We want our own controller for the 700 to 800 l/s turbo pumps that our lab customers run. It bolts under the pump, takes ordinary mains and spins the motor up. The pump wants three-phase at about 55 V, up to 800 Hz, and 350 W while it runs up; after that it idles along for months. Mains can be anything from 100 to 240 V, in rooms up to 45 °C. Figure on 1,500 a year.

The pump's base has three fixing points 120° apart on a 192 mm circle: two need a 6 mm hole, the third a 3.4 mm slot. Under there you have 220 mm of width, 80 mm of height and 240 mm of length, connectors included but not the plugs that go into them or the loose pump cable. Keep it under 3.5 kg so that one person can hold it up while fitting it. The pump's round 6-way socket (three phases, earth, thermistor pair) is up to 400 mm of cable away, and people will tug on that cable. Customers also need a standard C14 mains inlet, a 9-way D-sub for serial, a 15-way D-sub for remote control, and 24 V outlets for the pump's fan and vent valve. They must be able to change mains fuses without opening the case. It has to be IP20, with 8 mm between mains and low voltage.

I'd like parts and labour to stay under 400 dollars. We're a small power electronics builder, so tooling for the case has to stay under 10,000 dollars, and one person puts each unit together at a bench. One warning: our metal shop's saw can't hold a piece shorter than half its width.

# The design

**What the brief asks of the hardware**

A 100 V supply that sags by a tenth gives 90 V. At 5 A that is 450 W in. I size the output for 400 W, which leaves margin over the 350 W asked, so about 50 W becomes heat during run-up. Hanging is the easy load: 3.5 kg on three bolts is 3.5 × 9.81 / 3 = 11 N each on average. Heat, insulation and room for connectors decide the design.

**Decisions**

1. **One extruded U carries everything and is the heat sink.** The bolt circle already needs 192 + 6 = 198 mm, so the outline is a 200 mm circle.
   - A die-cast case would suit the shape, but its tool would cost several times the 10,000 dollar limit.
   - Milling from solid starts with a 162 × 200 × 68 mm block, about 6 kg of aluminium, for a body of well under a kilogram.
   - A folded box with a bolted-on heat sink adds a joint between the hot devices and the air.
   - An extrusion die costs far less, though a quote must still show it within the limit, and it forms fins, bolt channels and device seats together. The alloy is 6063-T6, clear anodised.

2. **The U is open at the connector end.** The D-subs are soldered to a board, and their shells stand 6.2 mm out from the panel's inner face. Boards enter the body along the pump's axis, so in a closed ring those shells could never pass through the wall. A separate panel slides over them instead.

3. **Fins on three sides.** Each flank has 13 fins at a pitch of 5.45 mm, tapering from 2 to 1.1 mm, the longest 12 mm. The nose has eight free fins beside the rib for the third bolt. Together they add about 0.04 m², for roughly 0.11 m² of outside, leaving out the connector housing and the top, which lies against the pump. To shed 50 W at 30 K above the air, that surface needs 50 / (0.11 × 30) = 15 W/m²K, less what the fan carries off. This is an estimate that a run-up test must confirm. In a 45 °C room, though, 30 K of rise makes the case 75 °C, and bare metal within reach should stay below 65 °C or it can burn a hand. Before release the rise must be held within 20 K at the full 350 W, which takes 50 / (0.11 × 20) = 23 W/m²K, half as much again, and so more air or more fin. The run-up test must then show no hotter case. The covers stop at the fin roots, so they don't close the channels' ends, though a wide pump base may still cover the upper ones.

4. **Two boards, face to face.** Each needs 23,000 to 24,000 mm². A single board of twice that would exceed the whole cover, which is about 31,600 mm². The power board hangs from the top and the drive board lies at the bottom, 53 mm apart. The transformer's former, the tallest wound part, reaches 34.2 mm from its board. Recesses in the body's ends seat the boards, and three brass pillars join them, two near the nose and one in the middle.

5. **Devices clipped to the wall.** Thirteen power devices lie on 0.5 mm silicone pads: seven on the flanks and six at the nose. Screws would need tapped holes made sideways inside the U. Instead the profile has hook ribs, and seven stainless spring clips slide under them, one for each pair of devices or for the wide bridge. The drawn 0.2 mm of press gives each device of a pair at most 28 N over the clip's 7 mm arm. A TO-220F case may be 0.2 mm thinner and take it all away, so the clips must be bent further and their stress worked out; the least force over the tolerances is still to be measured.

6. **Mains stays on the power board.** The crest of 240 V plus a tenth is 373 V, so a boost stage charges the bus to 400 V on any mains. An isolating transformer makes an 80 V link for the drive board. Three phases from 80 V reach 80 / √2 = 56.6 V, enough for the motor. In the transformer, each coil lies 4.15 mm from the core (16.65 − 12.5), so the way from coil to coil through the core is 8.3 mm. At the smallest ETD44 bore, 32.5 mm, it is 2 × (16.25 − 12.5) = 7.5 mm, so the coils must be wound to 24 mm, not 25. A polyester liner lies inside the top cover, because the mains board's soldered side faces that earthed sheet.

7. **A 60 mm fan for what can't touch the wall.** Transformer and choke need moving air. An 80 mm fan would use up the whole height limit; a 60 mm one fits the 66 mm between the panel's lips. Air enters through 78 holes of 4 mm (980 mm²), crosses between the boards and leaves by 14 slots of 3 × 30 mm (about 1,230 mm²) on the far side. Both boards stop 13 mm behind the fan.

8. **One folded steel end housing.** It is 168 mm wide and takes every connector, including an inlet with its own filter and fuse drawer. Its sides run 2 mm into grooves in the body, and its lips carry pressed nuts for the covers' front screws.

9. **Thin covers from one outline.** In 1 mm steel each weighs about 0.25 kg; 2 mm would add half a kilogram to the pair. Undercut screw heads 0.9 mm high end within the sheet, so the top lies flat against the pump.

10. **Earth and cable pull.** Anodising insulates, so a serrated washer bites through it under the body's earth lead. Inlet, body and pump earths each have their own nut on one M4 stud. The gland grips the pump cable, whose earth core has the most slack and comes taut last. The cable measures 525 mm from plug to gland.

**Making, at 1,500 a year**

- Body: extrude, saw, face and recess both ends, drill and tap along the profile, anodise. All holes run one way.
- Covers: laser cut, countersink, zinc plate. No tool is needed.
- End housing: laser cut, fold, plate, press in nuts and stud. It has one bend radius, and the webs between vents are wider than the sheet is thick.
- Pillars: hexagon brass bar, sawn, faced and tapped.
- Clips: cut and formed from stainless strip.
- Pads and liner: cut with steel-rule dies, so corners are round.
- Boards: etched, assembled and soldered. Coils are machine wound and varnished.
- Bought: semiconductors, cores, connectors, inlet with filter, fan, gland, cable plug, ferrite, screws.

**Assembly**

1. Build both boards without the thirteen wall devices; make the harnesses.
2. Stick the pads into the empty body, lay the devices on them with their leads in a comb, and slide in the clips.
3. Fit the drive board from below with its pillars and standoffs. Plug in its link and output leads and screw down the body's earth lead.
4. Fit the power board from above and plug it in. Tighten both boards while a spare panel locates the sockets, then solder the device leads from outside.
5. Equip the end housing, with the pump cable threaded through its gland.
6. Hold the housing 50 mm off, connect its wires, fold in the slack and slide it home. Fit the jack and socket screws.
7. Fit the covers. Test earth, insulation and a run under load.

**Check against the brief**

- Width: met, 200 of 220 mm. Height: met, 70 of 80 mm, which leaves 10 mm for the pump bolts' heads. Length: met, about 214 of 240 mm from fin tips to gland.
- Pump fixing: met, two 6 mm holes and a 3.4 mm slot, 120° apart on 192 mm. C14 and both D-subs: met, to their standard sizes.
- Pump socket at 400 mm: met, 525 mm of cable. The plug's fit is open until the buyer names the socket's type. Cable tugs: to be tested.
- Fuses from outside: met, by the inlet's drawer.
- IP20: met by size, the widest vent being 4 mm where 12.5 mm is allowed.
- Mass: estimated at 2.4 kg without the capacitors and other small parts on the boards, to be weighed.
- 8 mm separation: missed in the transformer, with 7.5 mm at worst until its coils are slimmer; the boards' copper must still be laid out to 8 mm, and the whole is to be tested.
- 100 to 240 V in, 350 W out at 55 V and 800 Hz, 24 V outlets: to be tested. The control loop, the protections and the temperatures at low mains need a first article. The motor's firmware is a separate job.
- Months of idling: not shown. The life of fan and capacitors at 45 °C has to be worked out.
- Rooms up to 45 °C: missed. At the 30 K rise that the fins are reckoned for, the case comes to 75 °C, 10 K too hot to touch.
- 400 dollars, 10,000 dollars of tooling: not costed. The extrusion, clips instead of screws, and covers without tools serve them.
- One person at a bench: to be tested. The slack in the wiring and the spare panel serve it.

Known weak spots:

- The saw's limit means cutting a 68 mm body from a blank of about 100 mm and milling off the rest, at about 7 dollars a body.
- Fin tips of 1.1 mm are thin for a die this wide and must be agreed with the extruder.
- The pump cable turns by 66° between ferrite sleeve and gland. The sleeve's middle lies 96.5 mm out from the panel, which leaves room for a radius of 49 / tan 33° = 75 mm, where 50 mm is usual. With the sleeve 25 mm closer, the cable would bend at 24 / tan 33° = 37 mm. Nothing holds this loop, so users must keep it as wide; a holder for it has to be added before release.
- The case's rise isn't held within 20 K at 350 W. How much heat the fan carries off and how much the fins shed has to be worked out and measured, and the added air or fin sized from that. The model has neither yet.

design.py (build123d, millimetres) builds the pieces and their assembly, and ends with product, the parts list, where each made piece names the folder of its shop programs. Its other words: bodies: what moves as one, the first standing still; joins: how the copies of a body hold; joints: a tree, each at 0 in the pose drawn; flexible: thin and springy; springs: their two ends; order: each copy with the way it comes from, and how far; show: about six seconds of the product at work; in_place: wound, tied or threaded where it sits; yearly: how many are made in a year; spec: the ratings, loads, sizes and flows of such a product; harnesses: wires and cables with their ends, holds and runs, cut to length. Part 1 of 2:

FILE: design.py
"""Onboard controller of a turbomolecular pump: a finned extrusion, two covers, an end housing and two boards."""
from math import cos, radians, sin, sqrt, tan

from build123d import *

UP, DOWN = (Align.CENTER, Align.CENTER, Align.MIN), (Align.CENTER, Align.CENTER, Align.MAX)

# Case, about the pump's axis
RADIUS, BODY_H, SHEET = 100, 68, 1
HEIGHT = BODY_H + 2 * SHEET
FINS, FIN_PITCH, FIN_ROOT, FIN_TIP = 13, 5.45, 2, 1.1
FIN_ZONE, FLANK_Y, NOSE_X, NOSE_RIB, NOSE_END = 37.3, 88, -89, 22.6, -99.5
SHOULDER_Y = sqrt(RADIUS**2 - FIN_ZONE**2)
END_X, RIB_ANGLE, RIB_R = 62, 15, 1.5
BOLT_R, BOLT_ANGLE, BOLT_D = 96, 60, 6
BOLTS = [(BOLT_R * cos(radians(BOLT_ANGLE)), s * BOLT_R * sin(radians(BOLT_ANGLE))) for s in (1, -1)]
NOSE_SLOT_X, NOSE_SLOT_L, NOSE_SLOT_W = -95.5, 6, 3.4
BODY_SCREWS = [(-43, 80.5), (-82, 40.7), (-82, -40.7), (-43, -80.5)]
LIP_SCREWS = [(81, 78), (81, -78)]
SPACERS = [(-66, -26), (-66, 44)]
M3, M3_CORE, M3_CLEAR, M3_MOUTH, CLINCH_D = 3, 2.5, 3.4, 4.2, 4.2
SINK_D, SINK_HOLE, UNDERCUT_H = 5.6, 4.3, 0.9  # undercut heads end within the sheet
WALL, WALL_Y, WALL_X, BOSS_R = 4, 83, -81, 3.5
TAP_DEPTH, DRILL_DEPTH = 8, 10
BAY, NOSE_BAY, HOOK_STEM, HOOK_HEAD, HOOK_GAP = 32, 26, 2, 7, 8  # hook ribs for the clips
HOOKS = [Rot(Z=a) * Pos(n * BAY, -WALL_Y) for a in (0, 180) for n in (-1, 0, 1)] + [Rot(Z=-90) * Pos((n - 1.5) * NOSE_BAY, WALL_X) for n in range(4)]
SEATS = [(48, 70), (48, -70)]
GROOVE_Y, GROOVE_L, GROOVE_W, GROOVE_MOUTH, GROOVE_LIP = 83.2, 4, 2.4, 3.6, 2
BOND_AT, BOND_ROOM_AT, BOND_ROOM_D = (-64, 64), (-61.5, 61.5), 16  # boss for the earth lead
POCKET = [(82, 76.2), (44.8, 76.2), (38.4, 82.6), (-34.4, 82.6), (-80.6, 36.4)]  # room for the boards

# End housing; places on its panel are (y, z)
PANEL_X, PANEL_W, BEND_R = 97, 168, 0.5
SIDE_L, SIDE_GAP, RELIEF = 37, 0.5, 0.5
LIP_L, LIP_GAP = 22, 0.3
VENTS, VENT_PITCH, VENT_L, VENT_W, VENT_X = 14, 4.5, 30, 3, 78
FAN_AT, FAN, FAN_SCREWS = (-49, HEIGHT / 2), 60, 50
FAN_T, GRILLE_R, GRILLE_D, GRILLE_PITCH = 15, 27, 4, 5.2
GLAND_AT, GLAND_D, GLAND_L, CABLE_D, CABLE_GRIP = (-7, 40), 16, 17, 10, 9.4
INLET_AT, INLET_W, INLET_H, INLET_L, INLET_SCREWS, INLET_DROP = (30, 44.5), 28, 30, 52, 40, 5.5
FILTER_TABS = {"L": (-8, -4), "N": (8, -4), "PE": (0, -11)}
TAB_W, TAB_T, TAB_L = 6.3, 0.8, 8  # DIN 46244 tabs
STUD_AT, STUD_D, STUD_L, NUT_H = (-7, 21), 4, 16, 3.2
LUG_T, WASHER_T, TOOTHED_T = 0.8, 0.5, 0.4
EARTH_TAB_KNEE, EARTH_TAB_ANGLE, EARTH_TAB_L = 7, 45, 11
DSUB_Y = {9: 24, 15: 61.7}
DSUB_SCREWS, DSUB_H, DSUB_THREAD = {9: 25, 15: 33.3}, 12.6, 2.85  # IEC 60807-3 shells E and A, 4-40 UNC
DSUB_ROOM = 1.4  # for the mating plug's shell
LAMP_Y, LAMP_D = 3, 3
SOCKET_Y, SOCKET_W, SOCKET_H = {2: 52.5, 3: 66}, {2: 10.5, 3: 13}, 9.6
EAR_T, EAR_H = 5, 8  # each socket is screwed to the panel by an ear
PLAY, JACK_HOLE = 0.5, 3.8

# Boards
BOARD_T, SPACER_L, PILLAR_L, PILLAR_FLATS = 1.6, 5, 53, 5.5
SPACER_STUD, SPACER_TAP = 8, 3.8
DRIVE_Z = SHEET + SPACER_L + BOARD_T  # the faces that carry the parts look at each other
POWER_Z = DRIVE_Z + PILLAR_L
PORT_Z = DRIVE_Z + DSUB_H / 2
PILLARS = SPACERS + [(-20, 2)]
BOARD_GAP, BOARD_FRONT, BOARD_STEP, BOARD_HOLE, LEAD_PLAY = 0.8, 95, 63, 3.4, 0.4
PAD_T, PAD_H, LINER_T, DIE_R = 0.5, 24, 0.25, 1.5
CASE_W, CASE_T, CASE_H, CASE_LIFT = 10.2, 4.7, 16, 6  # TO-220F
GRIP_Z = CASE_LIFT + 8.5  # where the clips press
CLIP_T, CLIP_W, CLIP_ARM, CLIP_R, CLIP_ANGLE, CLIP_PRESS = 0.5, 8, 9, 2, 20, 0.2
RAMP_W, RAMP_L, RAMP_ANGLE = 7, 1.8, 30  # leads the clip onto the devices
STOP_FLAT, STOP_L = CASE_LIFT + CASE_H - GRIP_Z - CLIP_R, 2  # a tab lands on their ends and keeps it off the leads
CLIP_RISE = HOOK_GAP - PAD_T - CASE_T - CLIP_T + CLIP_PRESS
CLIP_LEG = (CLIP_RISE - CLIP_R * (1 - cos(radians(CLIP_ANGLE)))) / sin(radians(CLIP_ANGLE))
NOSE_PAIR = 10.8
INVERTER_Y = [n * NOSE_BAY + s * NOSE_PAIR / 2 for n in (-1, 0, 1) for s in (-1, 1)]
CORE_L, CORE_W, CORE_T, CORE_WINDOW, CORE_BORE, CORE_GAP = 22.3, 44, 14.8, 16.5, 33.3, 0.2  # ETD44
BOBBIN_D, BOBBIN_Z, CHAMBER, DIVIDER = 17.5, 18, 13.5, 3
RAIL_PITCH, RAIL_L, POST_H = 36, 46, 3  # the former's rails stand on feet, so its pins are bare for the windings' ends
COIL_D, WRAP_T = 25, 0.2  # over 8 of creepage from coil to coil by way of the core
RING_OD, RING_ID, RING_H, RING_BUILD, RING_BARE, CARRIER_T = 40, 24, 14.5, 3, 5, 2

# Pump cable
SLEEVE_AT, SLEEVE_ANGLE, SLEEVE_D, SLEEVE_L = (193.5, 62, 42.5), 66, 35, 39  # far enough out for a wide bend at the gland
PLUG_AT, PLUG_D, PLUG_NECK = (-100, 200), 38, 36
JACKET_X = 85  # where the cores leave the jacket

# Tie points; a place on the drive board is x, y and the angle at which the wires cross it
SADDLES = [(-30, 66, 0), (46, 61.5, -45), (37, -65, 30)]
SADDLE_L, SADDLE_W, SADDLE_H, SADDLE_HOLE, BARB = 7, 6, 6, 3.2, 0.4
TIE_SLOT_W, TIE_SLOT_H = 3.2, 1.4  # for ties 2.5 wide
BASE_W, BASE_H = 12.7, 3.4  # self-adhesive
FILTER_BASE_AT, SIDE_BASE_X = (56, 23), 70  # under the filter, and inside the housing's plain side
FAN_LEAD_AT = (FAN_AT[0] - 27, FAN_AT[1] - 16)

# Soldered parts: lead diameter, and the leads' places in the order of their numbers
LEADS = {
    "switch": (0.8, [(-2.54, -3), (0, -6.8), (2.54, -3)]),
    "diode": (0.8, [(-2.54, -3), (2.54, -3)]),
    "bridge": (1, [(7.5 * (i - 1.5), -3.2) for i in range(4)]),
    "bobbin": (1, [(s * 17.78, s * 5.08 * i) for s in (-1, 1) for i in range(-4, 5)]),
    "carrier": (1.2, [(20, 0), (0, -20)]),
    "lamp": (0.6, [(-5, -1.27), (-5, 1.27)]),
    **{f"socket{n}": (0.7, [(-6, 2.5 * (i - (n - 1) / 2)) for i in range(n)]) for n in SOCKET_Y},
    **{f"dsub{n}": (0.7, [(x, 2.77 * ((row - 1) / 2 - i)) for x, row in ((-10.94, n // 2 + 1), (-8.1, n // 2)) for i in range(row)]) for n in DSUB_Y},
}
# Their places on each board: kind, x, y, angle. The power board hangs upside down, so its y is reversed
SEAT_Y, INSIDE_X, PAIR = WALL_Y - PAD_T, PANEL_X - SHEET, 13
NEAR, FAR = (BAY - PAIR) / 2, (BAY + PAIR) / 2
ON_POWER = {
    "D1": ("bridge", BAY / 2, -SEAT_Y, 180), "D2": ("diode", -NEAR, -SEAT_Y, 180), "Q1": ("switch", -FAR, -SEAT_Y, 180),
    "Q2": ("switch", -FAR, SEAT_Y, 0), "Q3": ("switch", -NEAR, SEAT_Y, 0),
    "D4": ("diode", NEAR, SEAT_Y, 0), "D5": ("diode", FAR, SEAT_Y, 0),
    "L1": ("carrier", -16, -37, 0), "T1": ("bobbin", 10, 35, 0),
    "J4": ("socket2", INSIDE_X, -SOCKET_Y[2], 0), "J5": ("socket3", INSIDE_X, -SOCKET_Y[3], 0),
}
ON_DRIVE = {
    **{f"Q{i}": ("switch", WALL_X + PAD_T, y, 90) for i, y in enumerate(INVERTER_Y, 1)},
    "J6": ("dsub9", INSIDE_X, DSUB_Y[9], 0), "J7": ("dsub15", INSIDE_X, DSUB_Y[15], 0), "D1": ("lamp", INSIDE_X, LAMP_Y, 0),
}
# What is plugged once both boards are in lies at the body's open end
POWER_HEADERS = {"mains": (62, -6), "link": (61, 30), "aux": (68, -59)}
DRIVE_HEADERS = {"link": (-8, -58), "pump": (62, -5), "fan": (60, -56), "aux": (35, 59)}
EMPTY_WAY_D = 1.7  # the mains header (JST B2P3-VH) has no middle post, and that hole no copper

FAN_HOLES = [(FAN_AT[0] + a * FAN_SCREWS / 2, FAN_AT[1] + b * FAN_SCREWS / 2) for a in (-1, 1) for b in (-1, 1)]
INLET_HOLES = [(INLET_AT[0] + s * INLET_SCREWS / 2, INLET_AT[1] - INLET_DROP) for s in (-1, 1)]
EAR_Z = SOCKET_H + EAR_H / 2
EAR_HOLES = [(y, POWER_Z - EAR_Z) for y in SOCKET_Y.values()]
JACK_HOLES = [(y + s * DSUB_SCREWS[n] / 2, PORT_Z) for n, y in DSUB_Y.items() for s in (-1, 1)]
MESH = [(GRILLE_PITCH * (i + j % 2 / 2), GRILLE_PITCH * j * sin(radians(60))) for j in range(-6, 7) for i in range(-6, 7)]
PANEL_HOLES = [  # diameter, places
    (GRILLE_D, [(FAN_AT[0] + u, FAN_AT[1] + v) for u, v in MESH if 10 < sqrt(u * u + v * v) < GRILLE_R]),
    (M3_CLEAR, FAN_HOLES), (LAMP_D + 2 * PLAY, [(LAMP_Y, PORT_Z)]), (JACK_HOLE, JACK_HOLES + EAR_HOLES), (CLINCH_D, INLET_HOLES),
    (STUD_D, [STUD_AT]), (GLAND_D + 0.2, [GLAND_AT]),
]
SOCKETS_FROM, SOCKETS_TO = SOCKET_Y[2] - SOCKET_W[2] / 2, SOCKET_Y[3] + SOCKET_W[3] / 2
PANEL_WINDOWS = [  # width, height, place
    (INLET_W + PLAY, INLET_H + PLAY, INLET_AT),
    (SOCKETS_TO - SOCKETS_FROM + 2 * PLAY, SOCKET_H + 2 * PLAY, ((SOCKETS_FROM + SOCKETS_TO) / 2, POWER_Z - SOCKET_H / 2)),
]
POWER_HOLES = [(x, -y) for x, y in SEATS + PILLARS]


def both_sides(points):
    return points + [(x, -y) for x, y in reversed(points)]


def corners(sketch):
    """The vertices at which the outline is still sharp."""
    edges = sketch.face().outer_wire().order_edges()
    sharp = [a @ 1 for a, b in zip(edges, edges[1:] + edges[:1]) if (a % 1).get_angle(b % 0) > 20]
    return [v for v in sketch.vertices() if any((Vector(v) - p).length < 0.001 for p in sharp)]


def fin_row(root):
    """Tapered fins that stand on y = root and end on the case's circle."""
    with BuildSketch(mode=Mode.PRIVATE) as row:
        for i in range(FINS):
            x = (i - FINS // 2) * FIN_PITCH
            tip = sqrt(RADIUS**2 - x**2)
            Polygon((x - FIN_ROOT / 2, root), (x + FIN_ROOT / 2, root), (x + FIN_TIP / 2, tip), (x - FIN_TIP / 2, tip), align=None)
    return row.sketch


def body_section():
    end_y = SHOULDER_Y - (END_X - FIN_ZONE) * tan(radians(RIB_ANGLE))
    with BuildSketch() as room:
        Circle(RADIUS - WALL)
        Rectangle(RADIUS, 2 * WALL_Y, align=(Align.MIN, Align.CENTER))
        Polygon(*both_sides([(RADIUS, WALL_Y), (WALL_X, WALL_Y)]), align=None, mode=Mode.INTERSECT)
        with Locations((END_X, 0)), GridLocations(0, 2 * GROOVE_Y, 1, 2):  # flared grooves take the housing's sides
            Rectangle(END_X - BOLTS[0][0], GROOVE_MOUTH + 2 * GROOVE_LIP, align=(Align.MAX, Align.CENTER), mode=Mode.SUBTRACT)
            Polygon(*both_sides([(0, GROOVE_MOUTH / 2), (-GROOVE_L, GROOVE_W / 2)]), align=None)
        with Locations(BOLTS):
            Circle(BOLT_D / 2 + BOSS_R, mode=Mode.SUBTRACT)
        with Locations(BODY_SCREWS + SEATS + [BOND_AT]):
            Circle(BOSS_R, mode=Mode.SUBTRACT)
        with Locations(Pos(BOND_AT) * Rot(Z=45)):
            Rectangle(WALL, 10, align=(Align.CENTER, Align.MIN), mode=Mode.SUBTRACT)
        for s, (x, y) in zip((1, -1), SEATS):
            with Locations((x, y + s * 5)):
                Rectangle(WALL, 10, mode=Mode.SUBTRACT)
        with Locations(HOOKS):
            Rectangle(HOOK_STEM, 2 * HOOK_GAP, mode=Mode.SUBTRACT)
            with Locations((0, HOOK_GAP + HOOK_STEM / 2)):
                Rectangle(HOOK_HEAD, HOOK_STEM, mode=Mode.SUBTRACT)
    with BuildSketch() as section:
        Circle(RADIUS)
        split(bisect_by=Plane.YZ.offset(FIN_ZONE), keep=Keep.BOTTOM)
        Polygon(*both_sides([(END_X, end_y), (FIN_ZONE, SHOULDER_Y)]), align=None)
        for angle, root in ((0, FLANK_Y), (90, -NOSE_X), (180, FLANK_Y)):
            with Locations(Rot(Z=angle) * Pos(0, root)):
                RectangleRounded(2 * FIN_ZONE, 20, 1.5, align=(Align.CENTER, Align.MIN), mode=Mode.SUBTRACT)
            add(fin_row(root), rotation=angle)
        with Locations((NOSE_X, 0)):
            Rectangle(NOSE_X - NOSE_END, NOSE_RIB, align=(Align.MAX, Align.CENTER))
        add(room.sketch, mode=Mode.SUBTRACT)
        for s, at in zip((1, -1), BOLTS):  # channels for the bolts into the pump
            with Locations(Pos(at) * Rot(Z=s * (90 - RIB_ANGLE))):
                SlotCenterPoint((5, 0), (0, 0), BOLT_D, mode=Mode.SUBTRACT)
        with Locations((NOSE_SLOT_X - NOSE_SLOT_L / 2, 0)):
            SlotOverall(2 * NOSE_SLOT_L, NOSE_SLOT_W, mode=Mode.SUBTRACT)
        fillet([v for v in corners(section.sketch) if abs(abs(v.Y) - FLANK_Y) < 0.01 or abs(v.X - NOSE_X) < 0.01], 1.5)
        fillet([v for v in corners(section.sketch) if BOLTS[0][0] < v.X < END_X - GROOVE_L and abs(v.Y) > FLANK_Y], RIB_R)
        fillet(corners(section.sketch), 0.5)
    return section.sketch


def pocket_outline():
    with BuildSketch() as pocket:
        Polygon(*both_sides(POCKET), align=None)
        fillet(pocket.vertices().filter_by(lambda v: v.X < END_X), 9)
    return pocket.sketch


def tapped_hole(thread=TAP_DEPTH, drilled=DRILL_DEPTH, mouth=M3_CLEAR):
    """What a blind M3 hole takes away, from z = 0 down."""
    with BuildPart(mode=Mode.PRIVATE) as hole:
        Cylinder(M3 / 2, thread, align=DOWN)
        Cylinder(M3_CORE / 2, drilled, align=DOWN)
        Cone(0, mouth / 2, mouth / 2, align=DOWN)
    return hole.part


def make_body():
    section, pocket = body_section(), pocket_outline()
    end_hole, earth_hole = tapped_hole(mouth=M3_MOUTH), tapped_hole()
    with BuildPart() as body:
        extrude(section, BODY_H)
        for end, depth in ((Pos(Z=BODY_H), HEIGHT - SHEET - POWER_Z), (Rot(X=180), DRIVE_Z - SHEET)):
            extrude(end * pocket, -depth, mode=Mode.SUBTRACT)
            with Locations(end), Locations(BODY_SCREWS + [(x, y, -depth) for x, y in SEATS]):
                add(end_hole, mode=Mode.SUBTRACT)
        with Locations((*BOND_ROOM_AT, POWER_Z - SHEET)):
            Cylinder(BOND_ROOM_D / 2, BODY_H, align=UP, mode=Mode.SUBTRACT)
        with Locations((*BOND_AT, POWER_Z - SHEET)):
            add(earth_hole, mode=Mode.SUBTRACT)
    return body.part


def cover_blank():
    with BuildSketch() as blank:
        Circle(RADIUS)
        Polygon(*both_sides([(-FIN_ZONE, RADIUS), (NOSE_X, RADIUS)]), align=None, mode=Mode.INTERSECT)
        Rectangle(-NOSE_END, NOSE_RIB, align=(Align.MAX, Align.CENTER))
        Polygon(*both_sides([(PANEL_X - PLAY, PANEL_W / 2), (FIN_ZONE, SHOULDER_Y), (FIN_ZONE, FLANK_Y), (-FIN_ZONE, FLANK_Y)]), align=None)
        fillet(corners(blank.sketch), 1)
        with Locations(BOLTS):
            Circle(BOLT_D / 2, mode=Mode.SUBTRACT)
        with Locations((NOSE_SLOT_X, 0)):
            SlotOverall(NOSE_SLOT_L, NOSE_SLOT_W, mode=Mode.SUBTRACT)
    return blank.sketch


def cover(screws):
    """The outer face is on top."""
    blank = cover_blank()
    with BuildPart() as plate:
        extrude(blank, SHEET)
        with Locations((0, 0, SHEET)), Locations(screws):
            CounterSinkHole(SINK_HOLE / 2, SINK_D / 2, counter_sink_angle=90)
    return plate.part


TOP_SCREWS = BODY_SCREWS + LIP_SCREWS
BOTTOM_SCREWS = TOP_SCREWS + [(x, -y) for x, y in SPACERS]


def make_top_cover():
    return cover(TOP_SCREWS)


def make_bottom_cover():
    return cover(BOTTOM_SCREWS)


def dsub_corners(ways, grow=0):
    """Corners of a socket's D, with their radius; its flanks lean 10 degrees."""
    half, high = DSUB_SCREWS[ways] / 2 - 4.55 + grow, 3.95 + grow
    return [(a * (half + b * high * tan(radians(10))), b * high, 2.4 + grow) for a, b in ((1, -1), (1, 1), (-1, 1), (-1, -1))]


def dsub_shape(ways, grow=0):
    points = dsub_corners(ways, grow)
    with BuildSketch(mode=Mode.PRIVATE) as shape:
        Polygon(*[p[:2] for p in points], align=None)
        fillet(shape.vertices(), points[0][2])
    return shape.sketch


def make_end_housing():
    """The panel's outer face is z = 0; sides and lips point to -z."""
    with BuildPart() as housing:
        for inset, mode in ((0, Mode.ADD), (SHEET, Mode.SUBTRACT)):
            with BuildPart(mode=mode) as pan:
                with Locations((0, HEIGHT / 2, -SIDE_L)):
                    Box(PANEL_W - 2 * inset, BODY_H - 2 * inset, SIDE_L - inset, align=UP)
                fillet(pan.edges().group_by(Axis.Z)[-1], BEND_R + SHEET - inset)
        with Locations((0, HEIGHT / 2, -LIP_L)):
            Box(PANEL_W - 2 * SHEET, HEIGHT, SIDE_L, align=DOWN, mode=Mode.SUBTRACT)
        with Locations((0, HEIGHT / 2)):  # open corners with bend reliefs
            with GridLocations(PANEL_W, BODY_H, 2, 2):
                Box(*[2 * (SHEET + BEND_R + RELIEF)] * 3, mode=Mode.SUBTRACT)
                Box(2 * SHEET, 2 * SIDE_GAP, SIDE_L, align=DOWN, mode=Mode.SUBTRACT)
            with GridLocations(PANEL_W - 2 * SHEET - LIP_GAP, BODY_H, 2, 2):
                Box(LIP_GAP, 2 * SHEET, SIDE_L, align=DOWN, mode=Mode.SUBTRACT)
        with BuildSketch():
            for d, places in PANEL_HOLES:
                with Locations(places):
                    Circle(d / 2)
            for w, h, at in PANEL_WINDOWS:
                with Locations(at):
                    RectangleRounded(w, h, 0.5)
            for ways, y in DSUB_Y.items():
                add(Pos(y, PORT_Z) * dsub_shape(ways, DSUB_ROOM))
        extrude(amount=-SHEET, mode=Mode.SUBTRACT)
        with BuildSketch(Plane.YZ.offset(PANEL_W / 2)):
            with Locations((HEIGHT / 2, VENT_X - PANEL_X)), GridLocations(VENT_PITCH, 0, VENTS, 1):
                SlotOverall(VENT_L, VENT_W, rotation=90)
        extrude(amount=-SHEET, mode=Mode.SUBTRACT)
        with Locations(Plane.XZ), Locations([(y, x - PANEL_X) for x, y in LIP_SCREWS]):
            Hole(CLINCH_D / 2)
    return housing.part


def board_outline(tongue_from, tongue_to):
    """Follows the pocket; a tongue runs on to the panel."""
    pocket = pocket_outline()
    with BuildSketch() as outline:
        add(pocket)
        offset(amount=-BOARD_GAP)
        split(bisect_by=Plane.YZ.offset(BOARD_STEP + 5), keep=Keep.BOTTOM)
        with Locations((BOARD_STEP, tongue_from)):
            Rectangle(BOARD_FRONT - BOARD_STEP, tongue_to - tongue_from, align=Align.MIN)
        fillet(corners(outline.sketch), 1.5)
    return outline.sketch


def power_outline():
    return board_outline(BOARD_GAP - SEAT_Y, -INLET_AT[0] - INLET_W / 2 - 2)


def drive_outline():
    return board_outline(FAN_AT[0] + FAN / 2 + 3, SEAT_Y - BOARD_GAP)


def board(outline, screws, parts, holes, hole_d):
    with BuildPart() as plate:
        with BuildSketch():
            add(outline)
            with Locations(screws):
                Circle(BOARD_HOLE / 2, mode=Mode.SUBTRACT)
            with Locations(holes):
                Circle(hole_d / 2, mode=Mode.SUBTRACT)
            for kind, x, y, angle in parts.values():
                with Locations(Pos(x, y) * Rot(Z=angle)), Locations(LEADS[kind][1]):
                    Circle((LEADS[kind][0] + LEAD_PLAY) / 2, mode=Mode.SUBTRACT)
        extrude(amount=BOARD_T)
    return plate.part


def make_power_board():
    return board(power_outline(), POWER_HOLES, ON_POWER, [POWER_HEADERS["mains"]], EMPTY_WAY_D)


def make_drive_board():
    return board(drive_outline(), SEATS + PILLARS, ON_DRIVE, [(x, y) for x, y, _ in SADDLES], SADDLE_HOLE)


def make_pillar():
    hole = tapped_hole(TAP_DEPTH + 2, DRILL_DEPTH + 2)
    with BuildPart() as pillar:
        Cylinder(PILLAR_FLATS / 2 + 0.9, PILLAR_L, align=UP)
        chamfer(pillar.edges().filter_by(GeomType.CIRCLE), 1)
        with BuildSketch():
            RegularPolygon(PILLAR_FLATS / 2, 6, major_radius=False)
        extrude(amount=PILLAR_L, mode=Mode.INTERSECT)
        with Locations(Pos(Z=PILLAR_L), Rot(X=180)):
            add(hole, mode=Mode.SUBTRACT)
    return pillar.part


def bent_strip(flat, angle, length):
    """Half a section of the clip: flat from its middle, then bent up."""
    with BuildSketch() as strip:
        with BuildLine():
            base = Line((0, 0), (flat, 0))
            bend = JernArc(base @ 1, base % 1, CLIP_R + CLIP_T, angle)
            leg = PolarLine(bend @ 1, length, angle)
            tip = PolarLine(leg @ 1, CLIP_T, angle + 90)
            back = PolarLine(tip @ 1, length, angle + 180)
            inner = JernArc(back @ 1, back % 1, CLIP_R, -angle)
            Polyline(inner @ 1, (0, CLIP_T), (0, 0))
        make_face()
    return strip.sketch


def make_clip(bay=BAY):
    leg, ramp = bent_strip(bay / 2 - CLIP_ARM, CLIP_ANGLE, CLIP_LEG), bent_strip(CLIP_W / 2, RAMP_ANGLE, RAMP_L)
    stop = bent_strip(STOP_FLAT, 90, STOP_L)
    with BuildPart() as clip:
        extrude(leg, CLIP_W / 2, both=True)
        mirror(about=Plane.YZ)
        extrude(Rot(Y=-90) * ramp, RAMP_W / 2, both=True)
        extrude(Pos(Y=CLIP_T) * Rot(X=180) * Rot(Y=-90) * stop, RAMP_W / 2, both=True)
    return clip.part


def make_nose_clip():
    return make_clip(NOSE_BAY)


def die_cut(points, thickness):
    with BuildPart() as sheet:
        with BuildSketch() as outline:
            Polygon(*points, align=None)
            fillet(outline.vertices(), DIE_R)
        extrude(amount=thickness)
    return sheet.part


FLANK_PAD, NOSE_PAD = (both_sides([(bay / 2 - 2, PAD_H / 2), (2 - bay / 2, PAD_H / 2)]) for bay in (BAY, NOSE_BAY))
LINER = both_sides([(68, 52), (38, 82), (-33, 82), (-80, 35)])


def make_flank_pad():
    return die_cut(FLANK_PAD, PAD_T)


def make_nose_pad():
    return die_cut(NOSE_PAD, PAD_T)


def make_liner():
    return die_cut(LINER, LINER_T)


def make_coil():  # primary and secondary each fill one chamber
    with BuildPart() as coil:
        Cylinder(COIL_D / 2, CHAMBER)
        Hole(BOBBIN_D / 2)
    return coil.part


def make_coil_wrap():  # three layers of polyester tape
    return make_ring(COIL_D, COIL_D + 2 * WRAP_T, CHAMBER)


def make_choke_winding():
    wide = (RING_OD - RING_ID) / 2
    with BuildPart() as winding:
        with BuildSketch(Plane.XZ), Locations(((RING_OD + RING_ID) / 4, 0)):
            RectangleRounded(wide + 2 * RING_BUILD, RING_H + 2 * RING_BUILD, RING_BUILD + 1)
            RectangleRounded(wide, RING_H, 1, mode=Mode.SUBTRACT)
        revolve()
        with Locations((RING_OD / 2, 0)):  # start and finish lie apart
            Box(2 * RING_BUILD, RING_BARE, RING_H - 2, mode=Mode.SUBTRACT)
    return winding.part


# Bought parts. Those on a board stand on z = 0, their leads pointing down
def leads(kind, top):
    d, places = LEADS[kind]
    with BuildPart(mode=Mode.PRIVATE) as pins:
        with Locations([(x, y, top) for x, y in places]):
            Cylinder(d / 2, top + BOARD_T + 1.5, align=DOWN)
    return pins.part


def make_device(kind, width=CASE_W):
    with BuildPart() as device:
        with BuildSketch(Plane.YZ), Locations((0, CASE_LIFT)):
            Polygon((0, 0), (0, CASE_H), (-2.6, CASE_H), (-2.6, 9.2), (-CASE_T, 9.2), (-CASE_T, 0), align=None)
        extrude(amount=width / 2, both=True)
        with Locations(Pos(0, 0, CASE_LIFT + CASE_H - 3) * Rot(X=90)):
            Hole(1.6)
        add(leads(kind, CASE_LIFT + 0.3))
        if kind == "switch":  # the drain lead is formed forward for creepage
            with Locations((0, -5, CASE_LIFT)):
                Box(0.7, 3.6, 0.5)
    return device.part


def make_bobbin():
    with BuildPart() as bobbin:
        with GridLocations(RAIL_PITCH, 0, 2, 1):
            Box(5.5, RAIL_L, BOBBIN_Z - CORE_T / 2, align=UP)
        with Locations(Pos(Z=BOBBIN_Z) * Rot(Y=90)):
            Cylinder(CORE_BORE / 2 - 0.5, 2 * CORE_WINDOW - 0.2)
            with Locations([(0, 0, s * (CHAMBER + DIVIDER) / 2) for s in (-1, 1)]):
                Cylinder(CORE_BORE / 2, CHAMBER, mode=Mode.SUBTRACT)
                Cylinder(BOBBIN_D / 2, CHAMBER)
            Hole(CORE_T / 2 + 0.2)
        with GridLocations(RAIL_PITCH, 0, 2, 1):
            Box(8, RAIL_L - 3, POST_H, align=UP, mode=Mode.SUBTRACT)
        add(leads("bobbin", POST_H + 1))
    return bobbin.part


def make_core_half():
    with BuildPart() as core:
        Box(CORE_T, CORE_W, CORE_L, align=UP)
        Cylinder(CORE_BORE / 2, CORE_WINDOW, align=UP, mode=Mode.SUBTRACT)
        with Locations((0, 0, CORE_GAP)):
            Cylinder(CORE_T / 2 - 0.05, CORE_WINDOW, align=UP)
    return core.part


def make_ring_core():
    with BuildPart() as ring:
        Cylinder(RING_OD / 2, RING_H)
        Hole(RING_ID / 2)
        fillet(ring.edges().filter_by(GeomType.CIRCLE), 1)
    return ring.part


def make_carrier():
    with BuildPart() as carrier:
        Cylinder(RING_OD / 2 + RING_BUILD, CARRIER_T, align=UP)
        with PolarLocations(RING_OD / 2, 2, -90, 180):  # flats lay the pins bare for the winding's ends
            Box(RING_BUILD, RING_OD, CARRIER_T, align=(Align.MIN, Align.CENTER, Align.MIN), mode=Mode.SUBTRACT)
        add(leads("carrier", CARRIER_T))
    return carrier.part


def make_dsub(ways):
    """The panel's inner face is x = 0, as for the lamp and the sockets."""
    face, span = Plane.YZ.shift_origin((0, 0, DSUB_H / 2)), DSUB_SCREWS[ways]
    shell = dsub_shape(ways)
    with BuildPart() as dsub:
        with Locations(face):
            Box(span + 5.8, DSUB_H, 5, align=DOWN)
            Box(span - 6, DSUB_H, 12.5, align=DOWN)
            with GridLocations(span, 0, 2, 1):
                Hole(DSUB_THREAD / 2)
        extrude(face * shell, 6.2)
        with Locations(face.offset(6.2)), Locations([(y, 1.42 if x < -9 else -1.42) for x, y in LEADS[f"dsub{ways}"][1]]):
            Hole(0.55, 5)
        add(leads(f"dsub{ways}", 1))
    return dsub.part


def make_socket(ways):
    with BuildPart() as socket:
        with Locations(Plane.YZ.offset(15.5)), Locations((0, SOCKET_H / 2)):
            Box(SOCKET_W[ways] - 0.6, SOCKET_H - 0.8, 10, align=DOWN)
            fillet(socket.edges(), 0.6)
            with Locations((0, 0, -8)):
                Box(SOCKET_W[ways], SOCKET_H, 17, align=DOWN)
            Box(SOCKET_W[ways] - 3, SOCKET_H - 4.4, 8, align=DOWN, mode=Mode.SUBTRACT)
            with Locations((0, 2.6)):  # keyway
                Box(2, 1.6, 8, align=DOWN, mode=Mode.SUBTRACT)
            with Locations([(y, 0, -2) for _, y in LEADS[f"socket{ways}"][1]]):
                Box(0.7, 0.7, 6, align=DOWN)
        with Locations(Plane.YZ), Locations((0, EAR_Z)):
            Box(SOCKET_W[ways], EAR_H, EAR_T, align=DOWN)
            Hole(M3 / 2)
        add(leads(f"socket{ways}", 1))
    return socket.part


def make_lamp():
    with BuildPart() as lamp:
        with Locations((-4.5, 0)):
            Box(6, 4.6, 9, align=UP)
        with Locations(Pos(1.5, 0, DSUB_H / 2) * Rot(Y=90)):
            Cylinder(LAMP_D / 2, 3, align=DOWN)
            Sphere(LAMP_D / 2)
        add(leads("lamp", 1))
    return lamp.part


def make_inlet():  # IEC 60320 C14 with a fuse drawer
    with BuildPart() as inlet:
        with BuildSketch():
            RectangleRounded(INLET_W + 3, INLET_H + 3, 2)
            with Locations((0, -INLET_DROP)):
                SlotCenterToCenter(INLET_SCREWS, 9)
                with GridLocations(INLET_SCREWS, 0, 2, 1):
                    Circle(M3_CLEAR / 2, mode=Mode.SUBTRACT)
        extrude(amount=3)
        Box(INLET_W - 1, INLET_H - 1, 16, align=DOWN)
        with BuildSketch(Plane.XY.offset(3)) as mouth:
            with Locations((0, -5)):
                Rectangle(24.4, 16.4)
            chamfer(mouth.vertices().group_by(Axis.Y)[-1], 4.5)
        extrude(amount=-17, mode=Mode.SUBTRACT)
        with Locations((-7, -7, -14), (7, -7, -14), (0, -3, -14)):
            Box(2, 4, 15, align=UP)
        with Locations((0, 10, 3)):
            Box(24, 9, 1, align=UP)
    return inlet.part


def make_filter():
    with BuildPart() as can:
        Box(INLET_W, INLET_H, INLET_L, align=DOWN)
        fillet(can.edges().filter_by(Axis.Z), 1)
        Box(INLET_W - 1, INLET_H - 1, 16, align=DOWN, mode=Mode.SUBTRACT)
        with Locations([(u, v, -INLET_L) for u, v in FILTER_TABS.values()]):
            Box(TAB_W, TAB_T, TAB_L, align=DOWN)
    return can.part


def make_fan_frame():
    with BuildPart() as frame:
        with BuildSketch():
            RectangleRounded(FAN, FAN, 4)
            Circle(FAN / 2 - 1.2, mode=Mode.SUBTRACT)
            with GridLocations(FAN_SCREWS, FAN_SCREWS, 2, 2):
                Circle(1.8, mode=Mode.SUBTRACT)
        extrude(amount=FAN_T)
        with PolarLocations(0, 2, 45, 180):
            Box(FAN, 3, 2, align=UP)
        Cylinder(12.5, 2, align=UP)
        Cylinder(4, FAN_T - 3, align=UP)
    return frame.part


def make_fan_rotor():
    with BuildPart() as rotor:
        with Locations((0, 0, FAN_T / 2 + 0.7)):
            with PolarLocations(19, 7):
                Box(20, 14, 1, rotation=(35, 0, 0))
            Cylinder(FAN / 2 - 2.2, FAN_T, mode=Mode.INTERSECT)
            Cylinder(12.5, FAN_T - 3.6)
        Cylinder(4.05, FAN_T - 3, align=UP, mode=Mode.SUBTRACT)
    return rotor.part


def make_gland():
    with BuildPart() as gland:
        with BuildSketch():
            RegularPolygon(10, 6, major_radius=False)
        extrude(amount=GLAND_L)
        with BuildSketch(Plane.XZ):
            Polygon((0, 0), (11, 0), (11, 3.5), (8, 3.5), (8, 6), (9.5, 6), (11, 7), (11, 13), (9.4, 14), (7, GLAND_L), (0, GLAND_L), align=None)
        revolve(mode=Mode.INTERSECT)
        Cylinder(GLAND_D / 2, 7, align=DOWN)
        Hole(CABLE_GRIP / 2)
    return gland.part


def make_gland_nut():
    with BuildPart() as nut:
        with BuildSketch():
            RegularPolygon(9.5, 6, major_radius=False, rotation=30)
            Circle(GLAND_D / 2, mode=Mode.SUBTRACT)
        extrude(amount=3)
    return nut.part


def make_sleeve():
    with BuildPart() as sleeve:
        Cylinder(SLEEVE_D / 2, SLEEVE_L)
        Hole(CABLE_GRIP / 2)
        fillet(sleeve.edges().filter_by(GeomType.CIRCLE), 1)
        with BuildSketch(Plane.XZ):  # the seam of its two shells
            Rectangle(SLEEVE_D + 2, SLEEVE_L + 2)
            RectangleRounded(SLEEVE_D - 0.8, SLEEVE_L - 0.8, 1, mode=Mode.SUBTRACT)
        extrude(amount=0.2, both=True, mode=Mode.SUBTRACT)
    return sleeve.part


def make_plug():
    """The coupling ring looks along y, the cable leaves along x."""
    with BuildPart() as plug:
        with BuildSketch() as half:
            Polygon((0, -13), (15.5, -13), (15.5, 14), (17.5, 14), (17.5, 18), (16, 18), (16, 20), (PLUG_D / 2, 20),
                    (PLUG_D / 2, 34), (16, 34), (16, 24), (13, 24), (13, 33), (0, 33), align=None)
            fillet(half.vertices().group_by(Axis.Y)[0].sort_by(Axis.X)[-1], 8)
        revolve(axis=Axis.Y)
        with Locations(Plane.YZ.offset(PLUG_NECK)):
            Cylinder(10, PLUG_NECK, align=DOWN)
            Box(12, 30, 8, align=DOWN)
            Hole(CABLE_GRIP / 2, PLUG_NECK + 5)
        with Locations(Plane.ZX.offset(33)), PolarLocations(7, 6):  # three phases, thermistor and earth
            Hole(1, 8)
    return plug.part


def make_sunk_screw(length):
    with BuildPart() as screw:
        Cone(SINK_D / 2 - UNDERCUT_H, SINK_D / 2, UNDERCUT_H, align=DOWN)
        Cylinder(M3 / 2, length, align=DOWN)
        with BuildSketch(Plane.XZ, Plane.YZ):
            Polygon((-1.6, 0), (0, -2), (1.6, 0), align=None)
        extrude(amount=0.35, both=True, mode=Mode.SUBTRACT)
    return screw.part


def make_pan_screw(length):  # ISO 7045
    with BuildPart() as screw:
        Cylinder(2.8, 2.4, align=UP)
        fillet(screw.edges().sort_by(Axis.Z)[-1], 1.3)
        Cylinder(M3 / 2, length, align=DOWN)
        with BuildSketch(Plane.XZ, Plane.YZ):
            Polygon((-1.4, 2.4), (0, 0.6), (1.4, 2.4), align=None)
        extrude(amount=0.35, both=True, mode=Mode.SUBTRACT)
    return screw.part


def make_jack_screw():
    with BuildPart() as screw:
        with BuildSketch():
            RegularPolygon(4.75 / 2, 6, major_radius=False)
        extrude(amount=5.2)
        Cylinder(DSUB_THREAD / 2, 6.5, align=DOWN)
        with Locations((0, 0, 5.2)):
            Hole(DSUB_THREAD / 2, 4)
    return screw.part


def make_spacer():
    with BuildPart() as spacer:
        with BuildSketch():
            RegularPolygon(PILLAR_FLATS / 2, 6, major_radius=False)
        extrude(amount=SPACER_L)
        Cylinder(M3 / 2, SPACER_L + SPACER_STUD, align=UP)
        Cylinder(M3 / 2, SPACER_TAP, align=UP, mode=Mode.SUBTRACT)
    return spacer.part


def make_nut(d, flats, high):
    with BuildPart() as nut:
        with BuildSketch():
            RegularPolygon(flats / 2, 6, major_radius=False)
            Circle(d / 2, mode=Mode.SUBTRACT)
        extrude(amount=high)
    return nut.part


def make_ring(bore, outside, high):
    with BuildPart() as ring:
        Cylinder(outside / 2, high, align=UP)
        Hole(bore / 2)
    return ring.part


def make_clinch_nut():
    with BuildPart() as nut:
        Cylinder(3.15, 1.5, align=UP)
        Cylinder(CLINCH_D / 2, 0.9, align=DOWN)
        Hole(M3 / 2)
    return nut.part


def make_stud():
    with BuildPart() as stud:
        Cylinder(STUD_D / 2, STUD_L, align=UP)
    return stud.part


def make_earth_tab():
    with BuildPart() as tab:
        with BuildSketch():
            Circle(4.5)
            Rectangle(EARTH_TAB_KNEE, TAB_W, align=(Align.MIN, Align.CENTER))
            Circle(4.3 / 2, mode=Mode.SUBTRACT)
        extrude(amount=TAB_T)
        with Locations(Pos(X=EARTH_TAB_KNEE) * Rot(Y=-EARTH_TAB_ANGLE)):
            Box(EARTH_TAB_L, TAB_W, TAB_T, align=(Align.MIN, Align.CENTER, Align.MIN))
    return tab.part


def make_saddle():  # the wires lie along x; an arrowhead snaps through the board
    catch, reach = -BOARD_T - 0.2, SADDLE_HOLE / 2 + BARB
    with BuildPart() as saddle:
        with BuildSketch(Plane.XZ):
            Polygon((0, 0), (0, -5.5), (0.3, -5.5), (reach, catch), (reach - 0.6, catch), (0.5, -3.8), (0.5, -1.6), (1.2, -0.6), (1.2, 0), align=None)
        revolve()
        Box(SADDLE_L, 1.6, SADDLE_H, align=DOWN, mode=Mode.INTERSECT)
        Box(SADDLE_L, SADDLE_W, SADDLE_H, align=UP)
        with Locations((0, 0, SADDLE_H - 1)):
            Box(TIE_SLOT_W, SADDLE_W, TIE_SLOT_H, align=DOWN, mode=Mode.SUBTRACT)
    return saddle.part


def make_tie_base():  # the wires lie along x
    with BuildPart() as base:
        Box(BASE_W, BASE_W, 1, align=UP)
        fillet(base.edges().filter_by(Axis.Z), 1.5)
        Box(SADDLE_L, SADDLE_W, BASE_H, align=UP)
        with Locations((0, 0, 1)):
            Box(TIE_SLOT_W, SADDLE_W, TIE_SLOT_H, align=UP, mode=Mode.SUBTRACT)
    return base.part


# Frames in the product
FLIP = Rot(X=180)
PANEL = Plane.YZ.offset(PANEL_X).location
POWER, DRIVE = Pos(Z=POWER_Z) * FLIP, Pos(Z=DRIVE_Z)
BAYS = [Rot(Z=a) * Pos(s * BAY / 2, -WALL_Y, POWER_Z - GRIP_Z) for a in (0, 180) for s in (-1, 1)]
NOSE_BAYS = [Rot(Z=-90) * Pos(n * NOSE_BAY, WALL_X, DRIVE_Z + GRIP_Z) * Rot(Y=180) for n in (1, 0, -1)]
ON_DEVICES = Pos(Y=PAD_T + CASE_T - CLIP_PRESS / 2)
BOND = Pos(*BOND_AT, POWER_Z) * Rot(Z=45)
SLEEVE, PLUG = Pos(SLEEVE_AT) * Rot(Z=SLEEVE_ANGLE), Pos(*PLUG_AT, PLUG_D / 2)
ON_SADDLES = [DRIVE * Pos(x, y) * Rot(Z=angle) for x, y, angle in SADDLES]
ON_BASES = [Pos(*FILTER_BASE_AT, INLET_AT[1] - INLET_H / 2) * FLIP, Pos(SIDE_BASE_X, SHEET - PANEL_W / 2, FAN_LEAD_AT[1]) * Rot(X=-90)]


def behind(at, depth=0):
    """A place on the panel's inner face, z pointing into the case."""
    return PANEL * Pos(*at, -SHEET - depth) * FLIP


def on_power(ref):
    return POWER * Pos(ON_POWER[ref][1:3]) * Rot(Z=ON_POWER[ref][3])


def on_drive(ref):
    return DRIVE * Pos(ON_DRIVE[ref][1:3]) * Rot(Z=ON_DRIVE[ref][3])


def both_covers(places, depth=0):
    """Places under the top cover's face, then the bottom cover's, z pointing out."""
    return [Pos(x, y, HEIGHT - depth) for x, y in places] + [Pos(x, y, depth) * FLIP for x, y in places]

# Each earth has its own washer and nut on the stud: first the inlet's ring, then the tab for the body's lead, then the pump's ring
INLET_EARTH, BODY_EARTH, PUMP_EARTH = EARTHS = [behind(STUD_AT, n * (LUG_T + WASHER_T + NUT_H)) for n in range(3)]

if __name__ == "__main__":
    switch, diode, coil, core, clip, pad = make_device("switch"), make_device("diode"), make_coil(), make_core_half(), make_clip(), make_flank_pad()
    pillar, clinch, pan_screw = make_pillar(), make_clinch_nut(), make_pan_screw(8)
    transformer = on_power("T1") * Pos(Z=BOBBIN_Z) * Rot(Y=90)
    choke = on_power("L1") * Pos(Z=CARRIER_T + RING_BUILD + RING_H / 2)
    assembly = Compound(children=[
        Pos(Z=SHEET) * make_body(),  # Body-1
        Pos(Z=HEIGHT - SHEET) * make_top_cover(),  # Top cover-1
        Pos(Z=SHEET) * FLIP * make_bottom_cover(),  # Bottom cover-1
        PANEL * make_end_housing(),  # End housing-1
        Pos(Z=HEIGHT - SHEET - LINER_T) * make_liner(),  # Liner-1
        POWER * Pos(Z=-BOARD_T) * make_power_board(),  # Power board-1
        DRIVE * Pos(Z=-BOARD_T) * make_drive_board(),  # Drive board-1
        *[DRIVE * Pos(at) * pillar for at in PILLARS],  # Pillar
        *[Pos(x, y, SHEET) * make_spacer() for x, y in SPACERS],  # Spacer
        *[bay * Rot(X=-90) * pad for bay in BAYS],  # Flank thermal pad
        *[bay * ON_DEVICES * clip for bay in BAYS],  # Spring clip
        *[bay * Rot(X=-90) * make_nose_pad() for bay in NOSE_BAYS],  # Nose thermal pad
        *[bay * ON_DEVICES * make_nose_clip() for bay in NOSE_BAYS],  # Nose spring clip
        on_power("D1") * make_device("bridge", 25),  # Bridge rectifier-1
        *[on_power(ref) * switch for ref in ("Q1", "Q2", "Q3")],  # Converter transistor
        *[on_power(ref) * diode for ref in ("D2", "D4", "D5")],  # Power diode
        *[on_drive(f"Q{i + 1}") * switch for i in range(6)],  # Inverter transistor
        on_power("T1") * make_bobbin(),  # Bobbin-1
        transformer * Pos(Z=-(CHAMBER + DIVIDER) / 2) * coil,  # Primary winding-1
        transformer * Pos(Z=(CHAMBER + DIVIDER) / 2) * coil,  # Secondary winding-1
        *[transformer * Rot(X=a) * Pos(Z=DIVIDER / 2) * make_coil_wrap() for a in (180, 0)],  # Coil wrap
        *[transformer * Rot(X=a) * core for a in (0, 180)],  # Core half
        on_power("L1") * make_carrier(),  # Choke carrier-1
        choke * make_ring_core(),  # Ring core-1
        choke * Rot(Z=-45) * make_choke_winding(),  # Choke winding-1
        on_power("J4") * make_socket(2),  # Vent socket-1
        on_power("J5") * make_socket(3),  # Fan socket-1
        *[PANEL * Pos(at) * make_pan_screw(6) for at in EAR_HOLES],  # Socket screw, thread lock
        on_drive("J6") * make_dsub(9),  # Serial socket-1
        on_drive("J7") * make_dsub(15),  # Remote socket-1
        on_drive("D1") * make_lamp(),  # Status LED-1
        *[PANEL * Pos(at) * make_jack_screw() for at in JACK_HOLES],  # Jack screw, thread lock
        PANEL * Pos(INLET_AT) * make_inlet(),  # Mains inlet-1
        PANEL * Pos(INLET_AT) * make_filter(),  # Mains filter-1
        *[PANEL * Pos(*at, 3) * make_pan_screw(6) for at in INLET_HOLES],  # Inlet screw, thread lock
        behind(FAN_AT, FAN_T) * FLIP * make_fan_frame(),  # Fan frame-1
        behind(FAN_AT, FAN_T) * FLIP * make_fan_rotor(),  # Fan rotor-1
        *[PANEL * Pos(at) * make_pan_screw(22) for at in FAN_HOLES],  # Fan screw
        *[behind(at, FAN_T) * make_nut(M3, 5.5, 4) for at in FAN_HOLES],  # Fan nut
        PANEL * Pos(GLAND_AT) * make_gland(),  # Cable gland-1
        behind(GLAND_AT) * make_gland_nut(),  # Gland nut-1
        behind(STUD_AT, -SHEET) * make_stud(),  # Earth stud-1
        BODY_EARTH * make_earth_tab(),  # Earth tab-1
        *[at * Pos(Z=LUG_T) * make_ring(4.3, 9, WASHER_T) for at in EARTHS],  # Earth washer
        *[at * Pos(Z=LUG_T + WASHER_T) * make_nut(STUD_D, 7, NUT_H) for at in EARTHS],  # Earth nut
        BOND * make_ring(3.2, 6, TOOTHED_T),  # Body earth washer-1
        BOND * Pos(Z=TOOTHED_T + LUG_T) * pan_screw,  # Body earth screw-1
        *[at * FLIP * clinch for at in both_covers(LIP_SCREWS, 2 * SHEET)],  # Clinch nut
        *[behind(at) * clinch for at in INLET_HOLES],  # Clinch nut
        *[at * make_sunk_screw(8) for at in both_covers(BODY_SCREWS)],  # Cover screw, thread lock
        *[at * make_sunk_screw(4) for at in both_covers(LIP_SCREWS)],  # Lip screw, thread lock
        *[Pos(at) * FLIP * make_sunk_screw(4) for at in SPACERS],  # Pillar screw, thread lock
        *[Pos(x, y, POWER_Z + BOARD_T) * pan_screw for x, y in SEATS + PILLARS],  # Board screw, thread lock
        *[Pos(x, y, DRIVE_Z - BOARD_T) * FLIP * pan_screw for x, y in SEATS + PILLARS[2:]],  # Board screw, thread lock
        *[at * make_saddle() for at in ON_SADDLES],  # Tie saddle
        *[at * make_tie_base() for at in ON_BASES],  # Tie base
        SLEEVE * Rot(Y=90) * make_sleeve(),  # Ferrite sleeve-1
        PLUG * make_plug(),  # Pump plug-1
    ])

PX, NX, PY, NY, PZ, NZ = [1, 0, 0], [-1, 0, 0], [0, 1, 0], [0, -1, 0], [0, 0, 1], [0, 0, -1]


def made(folder, material, finish, **more):
    return {"folder": folder, "material": material, "finish": finish, **more}


def bought(name, material, finish, grams, *threads):
    return {"bought": name, "material": material, "finish": finish, "grams": grams, "threads": list(threads)}


def thread(male, d, pitch, start, end):
    return {"male": male, "d": d, "pitch": pitch, "from": start, "to": end}


def sunk_screw(length):
    shank = thread(True, M3, 0.5, [0, 0, -UNDERCUT_H], [0, 0, -length])
    return bought(f"countersunk screw with undercut head M3x{length}", "steel", "zinc steel", 0.1 + 0.05 * length, shank)


def dsub(ways):
    inserts = [thread(False, DSUB_THREAD, 0.635, [0, y, DSUB_H / 2], [-5, y, DSUB_H / 2]) for y in (-DSUB_SCREWS[ways] / 2, DSUB_SCREWS[ways] / 2)]
    return bought(f"D-sub {ways} socket, right angle, 4-40 inserts", "steel", "nickel", ways, *inserts)


def keyed_socket(ways):
    insert = thread(False, M3, 0.5, [0, 0, EAR_Z], [-EAR_T, 0, EAR_Z])
    return bought(f"keyed connector, {ways} ways at 2.5, right angle, panel ear with M3 insert", "PA6", "black plastic", ways + 1, insert)


def copies(name, *numbers):
    return [f"{name}-{n}" for n in numbers or [1]]


def put(names, way, travel=25):
    return {"put": names, "from": way, "travel": travel}


def heading(frame):
    return frame.x_axis.direction


def terminal(copy, by, frame, **more):
    """The wire leaves along the frame's x."""
    return {"on": copy, "by": by, "at": frame.position, "out": heading(frame), **more}


def header(board_name, ref, **more):
    return {"board": f"{board_name} board-1", "ref": ref, **more}


def filter_tab(net):
    return terminal("Mains filter-1", "spade 6.3", PANEL * Pos(INLET_AT) * Pos(*FILTER_TABS[net], -INLET_L - TAB_L) * Rot(Y=90), row=PY)


def tie(mount, n, bundle):
    frames, high = {"Tie saddle": (ON_SADDLES, SADDLE_H), "Tie base": (ON_BASES, BASE_H)}[mount]
    return {"tie": f"{mount}-{n}", "at": (frames[n - 1] * Pos(Z=high + bundle / 2)).position, "along": heading(frames[n - 1])}


def pin_to_pin(start, end, size, *wires):
    return [[net, f"{start}.{n}", f"{end}.{n}", f"{size} {colour}", amps] for n, (net, colour, amps) in enumerate(wires, 1)]


def tail(winding, net, leaves, length, post):
    """A winding's own end, soldered to a pin of its former."""
    former, after, wire, amps = WINDINGS[winding]
    return {"name": f"{winding} tail {net}", "after": after,
            "ends": {"turns": terminal(f"{winding} winding-1", "lead", leaves), "pin": terminal(former, "solder", post)},
            "runs": [["turns", length, "pin"]], "wires": [[net, "turns.1", "pin.1", wire, amps]]}


def transformer_tail(winding, net, pin, angle, length):
    d, places = LEADS["bobbin"]
    inward = Rot(Z=0 if winding == "Primary" else 180)
    leaves = Pos(Z=BOBBIN_Z) * Rot(X=angle) * inward * Pos(-7, 0, -COIL_D / 2 - WRAP_T) * Rot(Y=140)
    return tail(winding, net, on_power("T1") * leaves, length, on_power("T1") * Pos(*places[pin - 1], POST_H / 2) * inward * Pos(X=d / 2))


def choke_tail(net, angle, side):
    flat = on_power("L1") * Rot(Z=angle)
    leaves = Rot(Z=-35 * side) * Pos(RING_OD / 2 + RING_BUILD, 0, 8) * Rot(Z=55 * side) * Rot(Y=35)
    return tail("Choke", net, flat * leaves, 16, flat * Pos(RING_OD / 2 + 1.5, 0, 1.2) * Rot(Z=-90 * side))


def clip_springs(name, bays, width):
    tips = [[["case", (bay * Pos(s * (width / 2 - HOOK_STEM), HOOK_GAP)).position] for s in (-1, 1)] for bay in bays]
    return [{"copy": f"{name}-{n}", "from": start, "to": end} for n, (start, end) in enumerate(tips, 1)]


near_devices = copies("Converter transistor", 2, 3) + copies("Power diode", 2, 3)
far_devices = ["Bridge rectifier-1", "Converter transistor-1", "Power diode-1"]
nose_devices = copies("Inverter transistor", *range(1, 7))
power_parts, drive_parts = ["Vent socket-1", "Fan socket-1"], ["Serial socket-1", "Remote socket-1", "Status LED-1"]
INLET_UNIT = "IEC 60320 C14 inlet with mains filter and two fuses T6.3 A, 250 V"
FAN_UNIT = "fan 60 x 60 x 15, 24 V 2 W, with tacho lead"

# Wiring
MAINS_A, LINK_A, PHASE_A, OUTPUT_A, FAN_A, SIGNAL_A = 5, 5.5, 5.3, 0.4, 0.1, 0.001  # at full power on 90 V mains
EARTH_WIRE, EARTH_D = "1.5 mm2 green-yellow", 3
WINDINGS = {  # the transformer's litz ends lie in PTFE sleeves
    "Primary": ("Bobbin-1", "Coil wrap-1", "0.6 mm2 PTFE white", 2.8), "Secondary": ("Bobbin-1", "Coil wrap-2", "0.8 mm2 PTFE white", 4.2),
    "Choke": ("Choke carrier-1", "Choke carrier-1", "1.2 mm2 enamel brown", MAINS_A),
}
PUMP_CORES = [  # net, contact of the pump's plug, end in the case, mm2, colour, amps; the thermistor's two are a twisted pair
    ("U", "A", "drive.1", 1.0, "brown", PHASE_A), ("V", "B", "drive.2", 1.0, "black", PHASE_A), ("W", "C", "drive.3", 1.0, "grey", PHASE_A),
    ("PE", "D", "stud.1", 1.0, "green-yellow", 0), ("NTC", "E", "drive.6", 0.25, "white", SIGNAL_A), ("GND", "F", "drive.4", 0.25, "violet", SIGNAL_A),
]
DRIVE_IN, POWER_IN, PANEL_READY = "Board screw, thread lock-7", "Board screw, thread lock-1", "Earth nut-3"
TAB_TIP = BODY_EARTH * Pos(X=EARTH_TAB_KNEE) * Rot(Y=-EARTH_TAB_ANGLE) * Pos(EARTH_TAB_L, 0, TAB_T / 2)
# Wires bear 105 C, sleeves are silicone-coated glass fibre, and push-on terminals are insulated and lock on their tabs.
# Body earth, mains, pump and fan are plugged while the end housing stands 50 off; their slack folds between the boards as it closes
HARNESSES = [
    {"name": "Link", "after": DRIVE_IN,
     "ends": {"drive": header("Drive", "J1"), "power": header("Power", "J2", after=POWER_IN)},
     "holds": {"saddle": tie("Tie saddle", 3, 5.7)},
     "runs": [{"via": ["drive", 59, [-3, -64, 33], [16, -68, 19], "saddle", 55, [54, -46, 19], "power"], "cover": "sleeve"}],
     "wires": pin_to_pin("power", "drive", "1.0 mm2", ("LINK", "red", LINK_A), ("0V>GND", "black", LINK_A))},
    {"name": "Fan and vent outputs", "after": DRIVE_IN,
     "ends": {"drive": header("Drive", "J5"), "power": header("Power", "J3", after=POWER_IN, keyed="wired pin to pin, so it works either way round")},
     "runs": [{"via": ["drive", 55, [41, 58, 27], [54, 55, 32], [65, 57, 40], "power"], "cover": "sleeve"}],
     "wires": pin_to_pin("drive", "power", "0.25 mm2",
                         ("FAN", "red", OUTPUT_A), ("GND>FAN0", "black", OUTPUT_A), ("GND>VENT0", "grey", OUTPUT_A), ("VENT", "orange", OUTPUT_A))},
    {"name": "Body earth", "after": "Body earth washer-1",
     "ends": {"boss": terminal("Body earth washer-1", "ring M3", BOND * Pos(Z=TOOTHED_T), row=PZ), "tab": terminal("Earth tab-1", "spade 6.3", TAB_TIP, row=PZ)},
     "holds": {"nose": tie("Tie saddle", 1, EARTH_D), "mouth": tie("Tie saddle", 2, EARTH_D)},
     "runs": [["boss", 68, [-50, 76, 50], [-47, 69, 24], "nose", 79, [30, 69, 15], "mouth"],
              {"via": ["mouth", 125, [54, 57, 16], [62, 60, 17], [69, 69, 21], [71, 76, 29], [66, 77, 36], [59, 72, 36], [57, 64, 29], [59, 54, 22], [65, 30, 18], "tab"],
               "dressed": True}],
     "wires": [["PE", "boss.1", "tab.1", EARTH_WIRE]]},
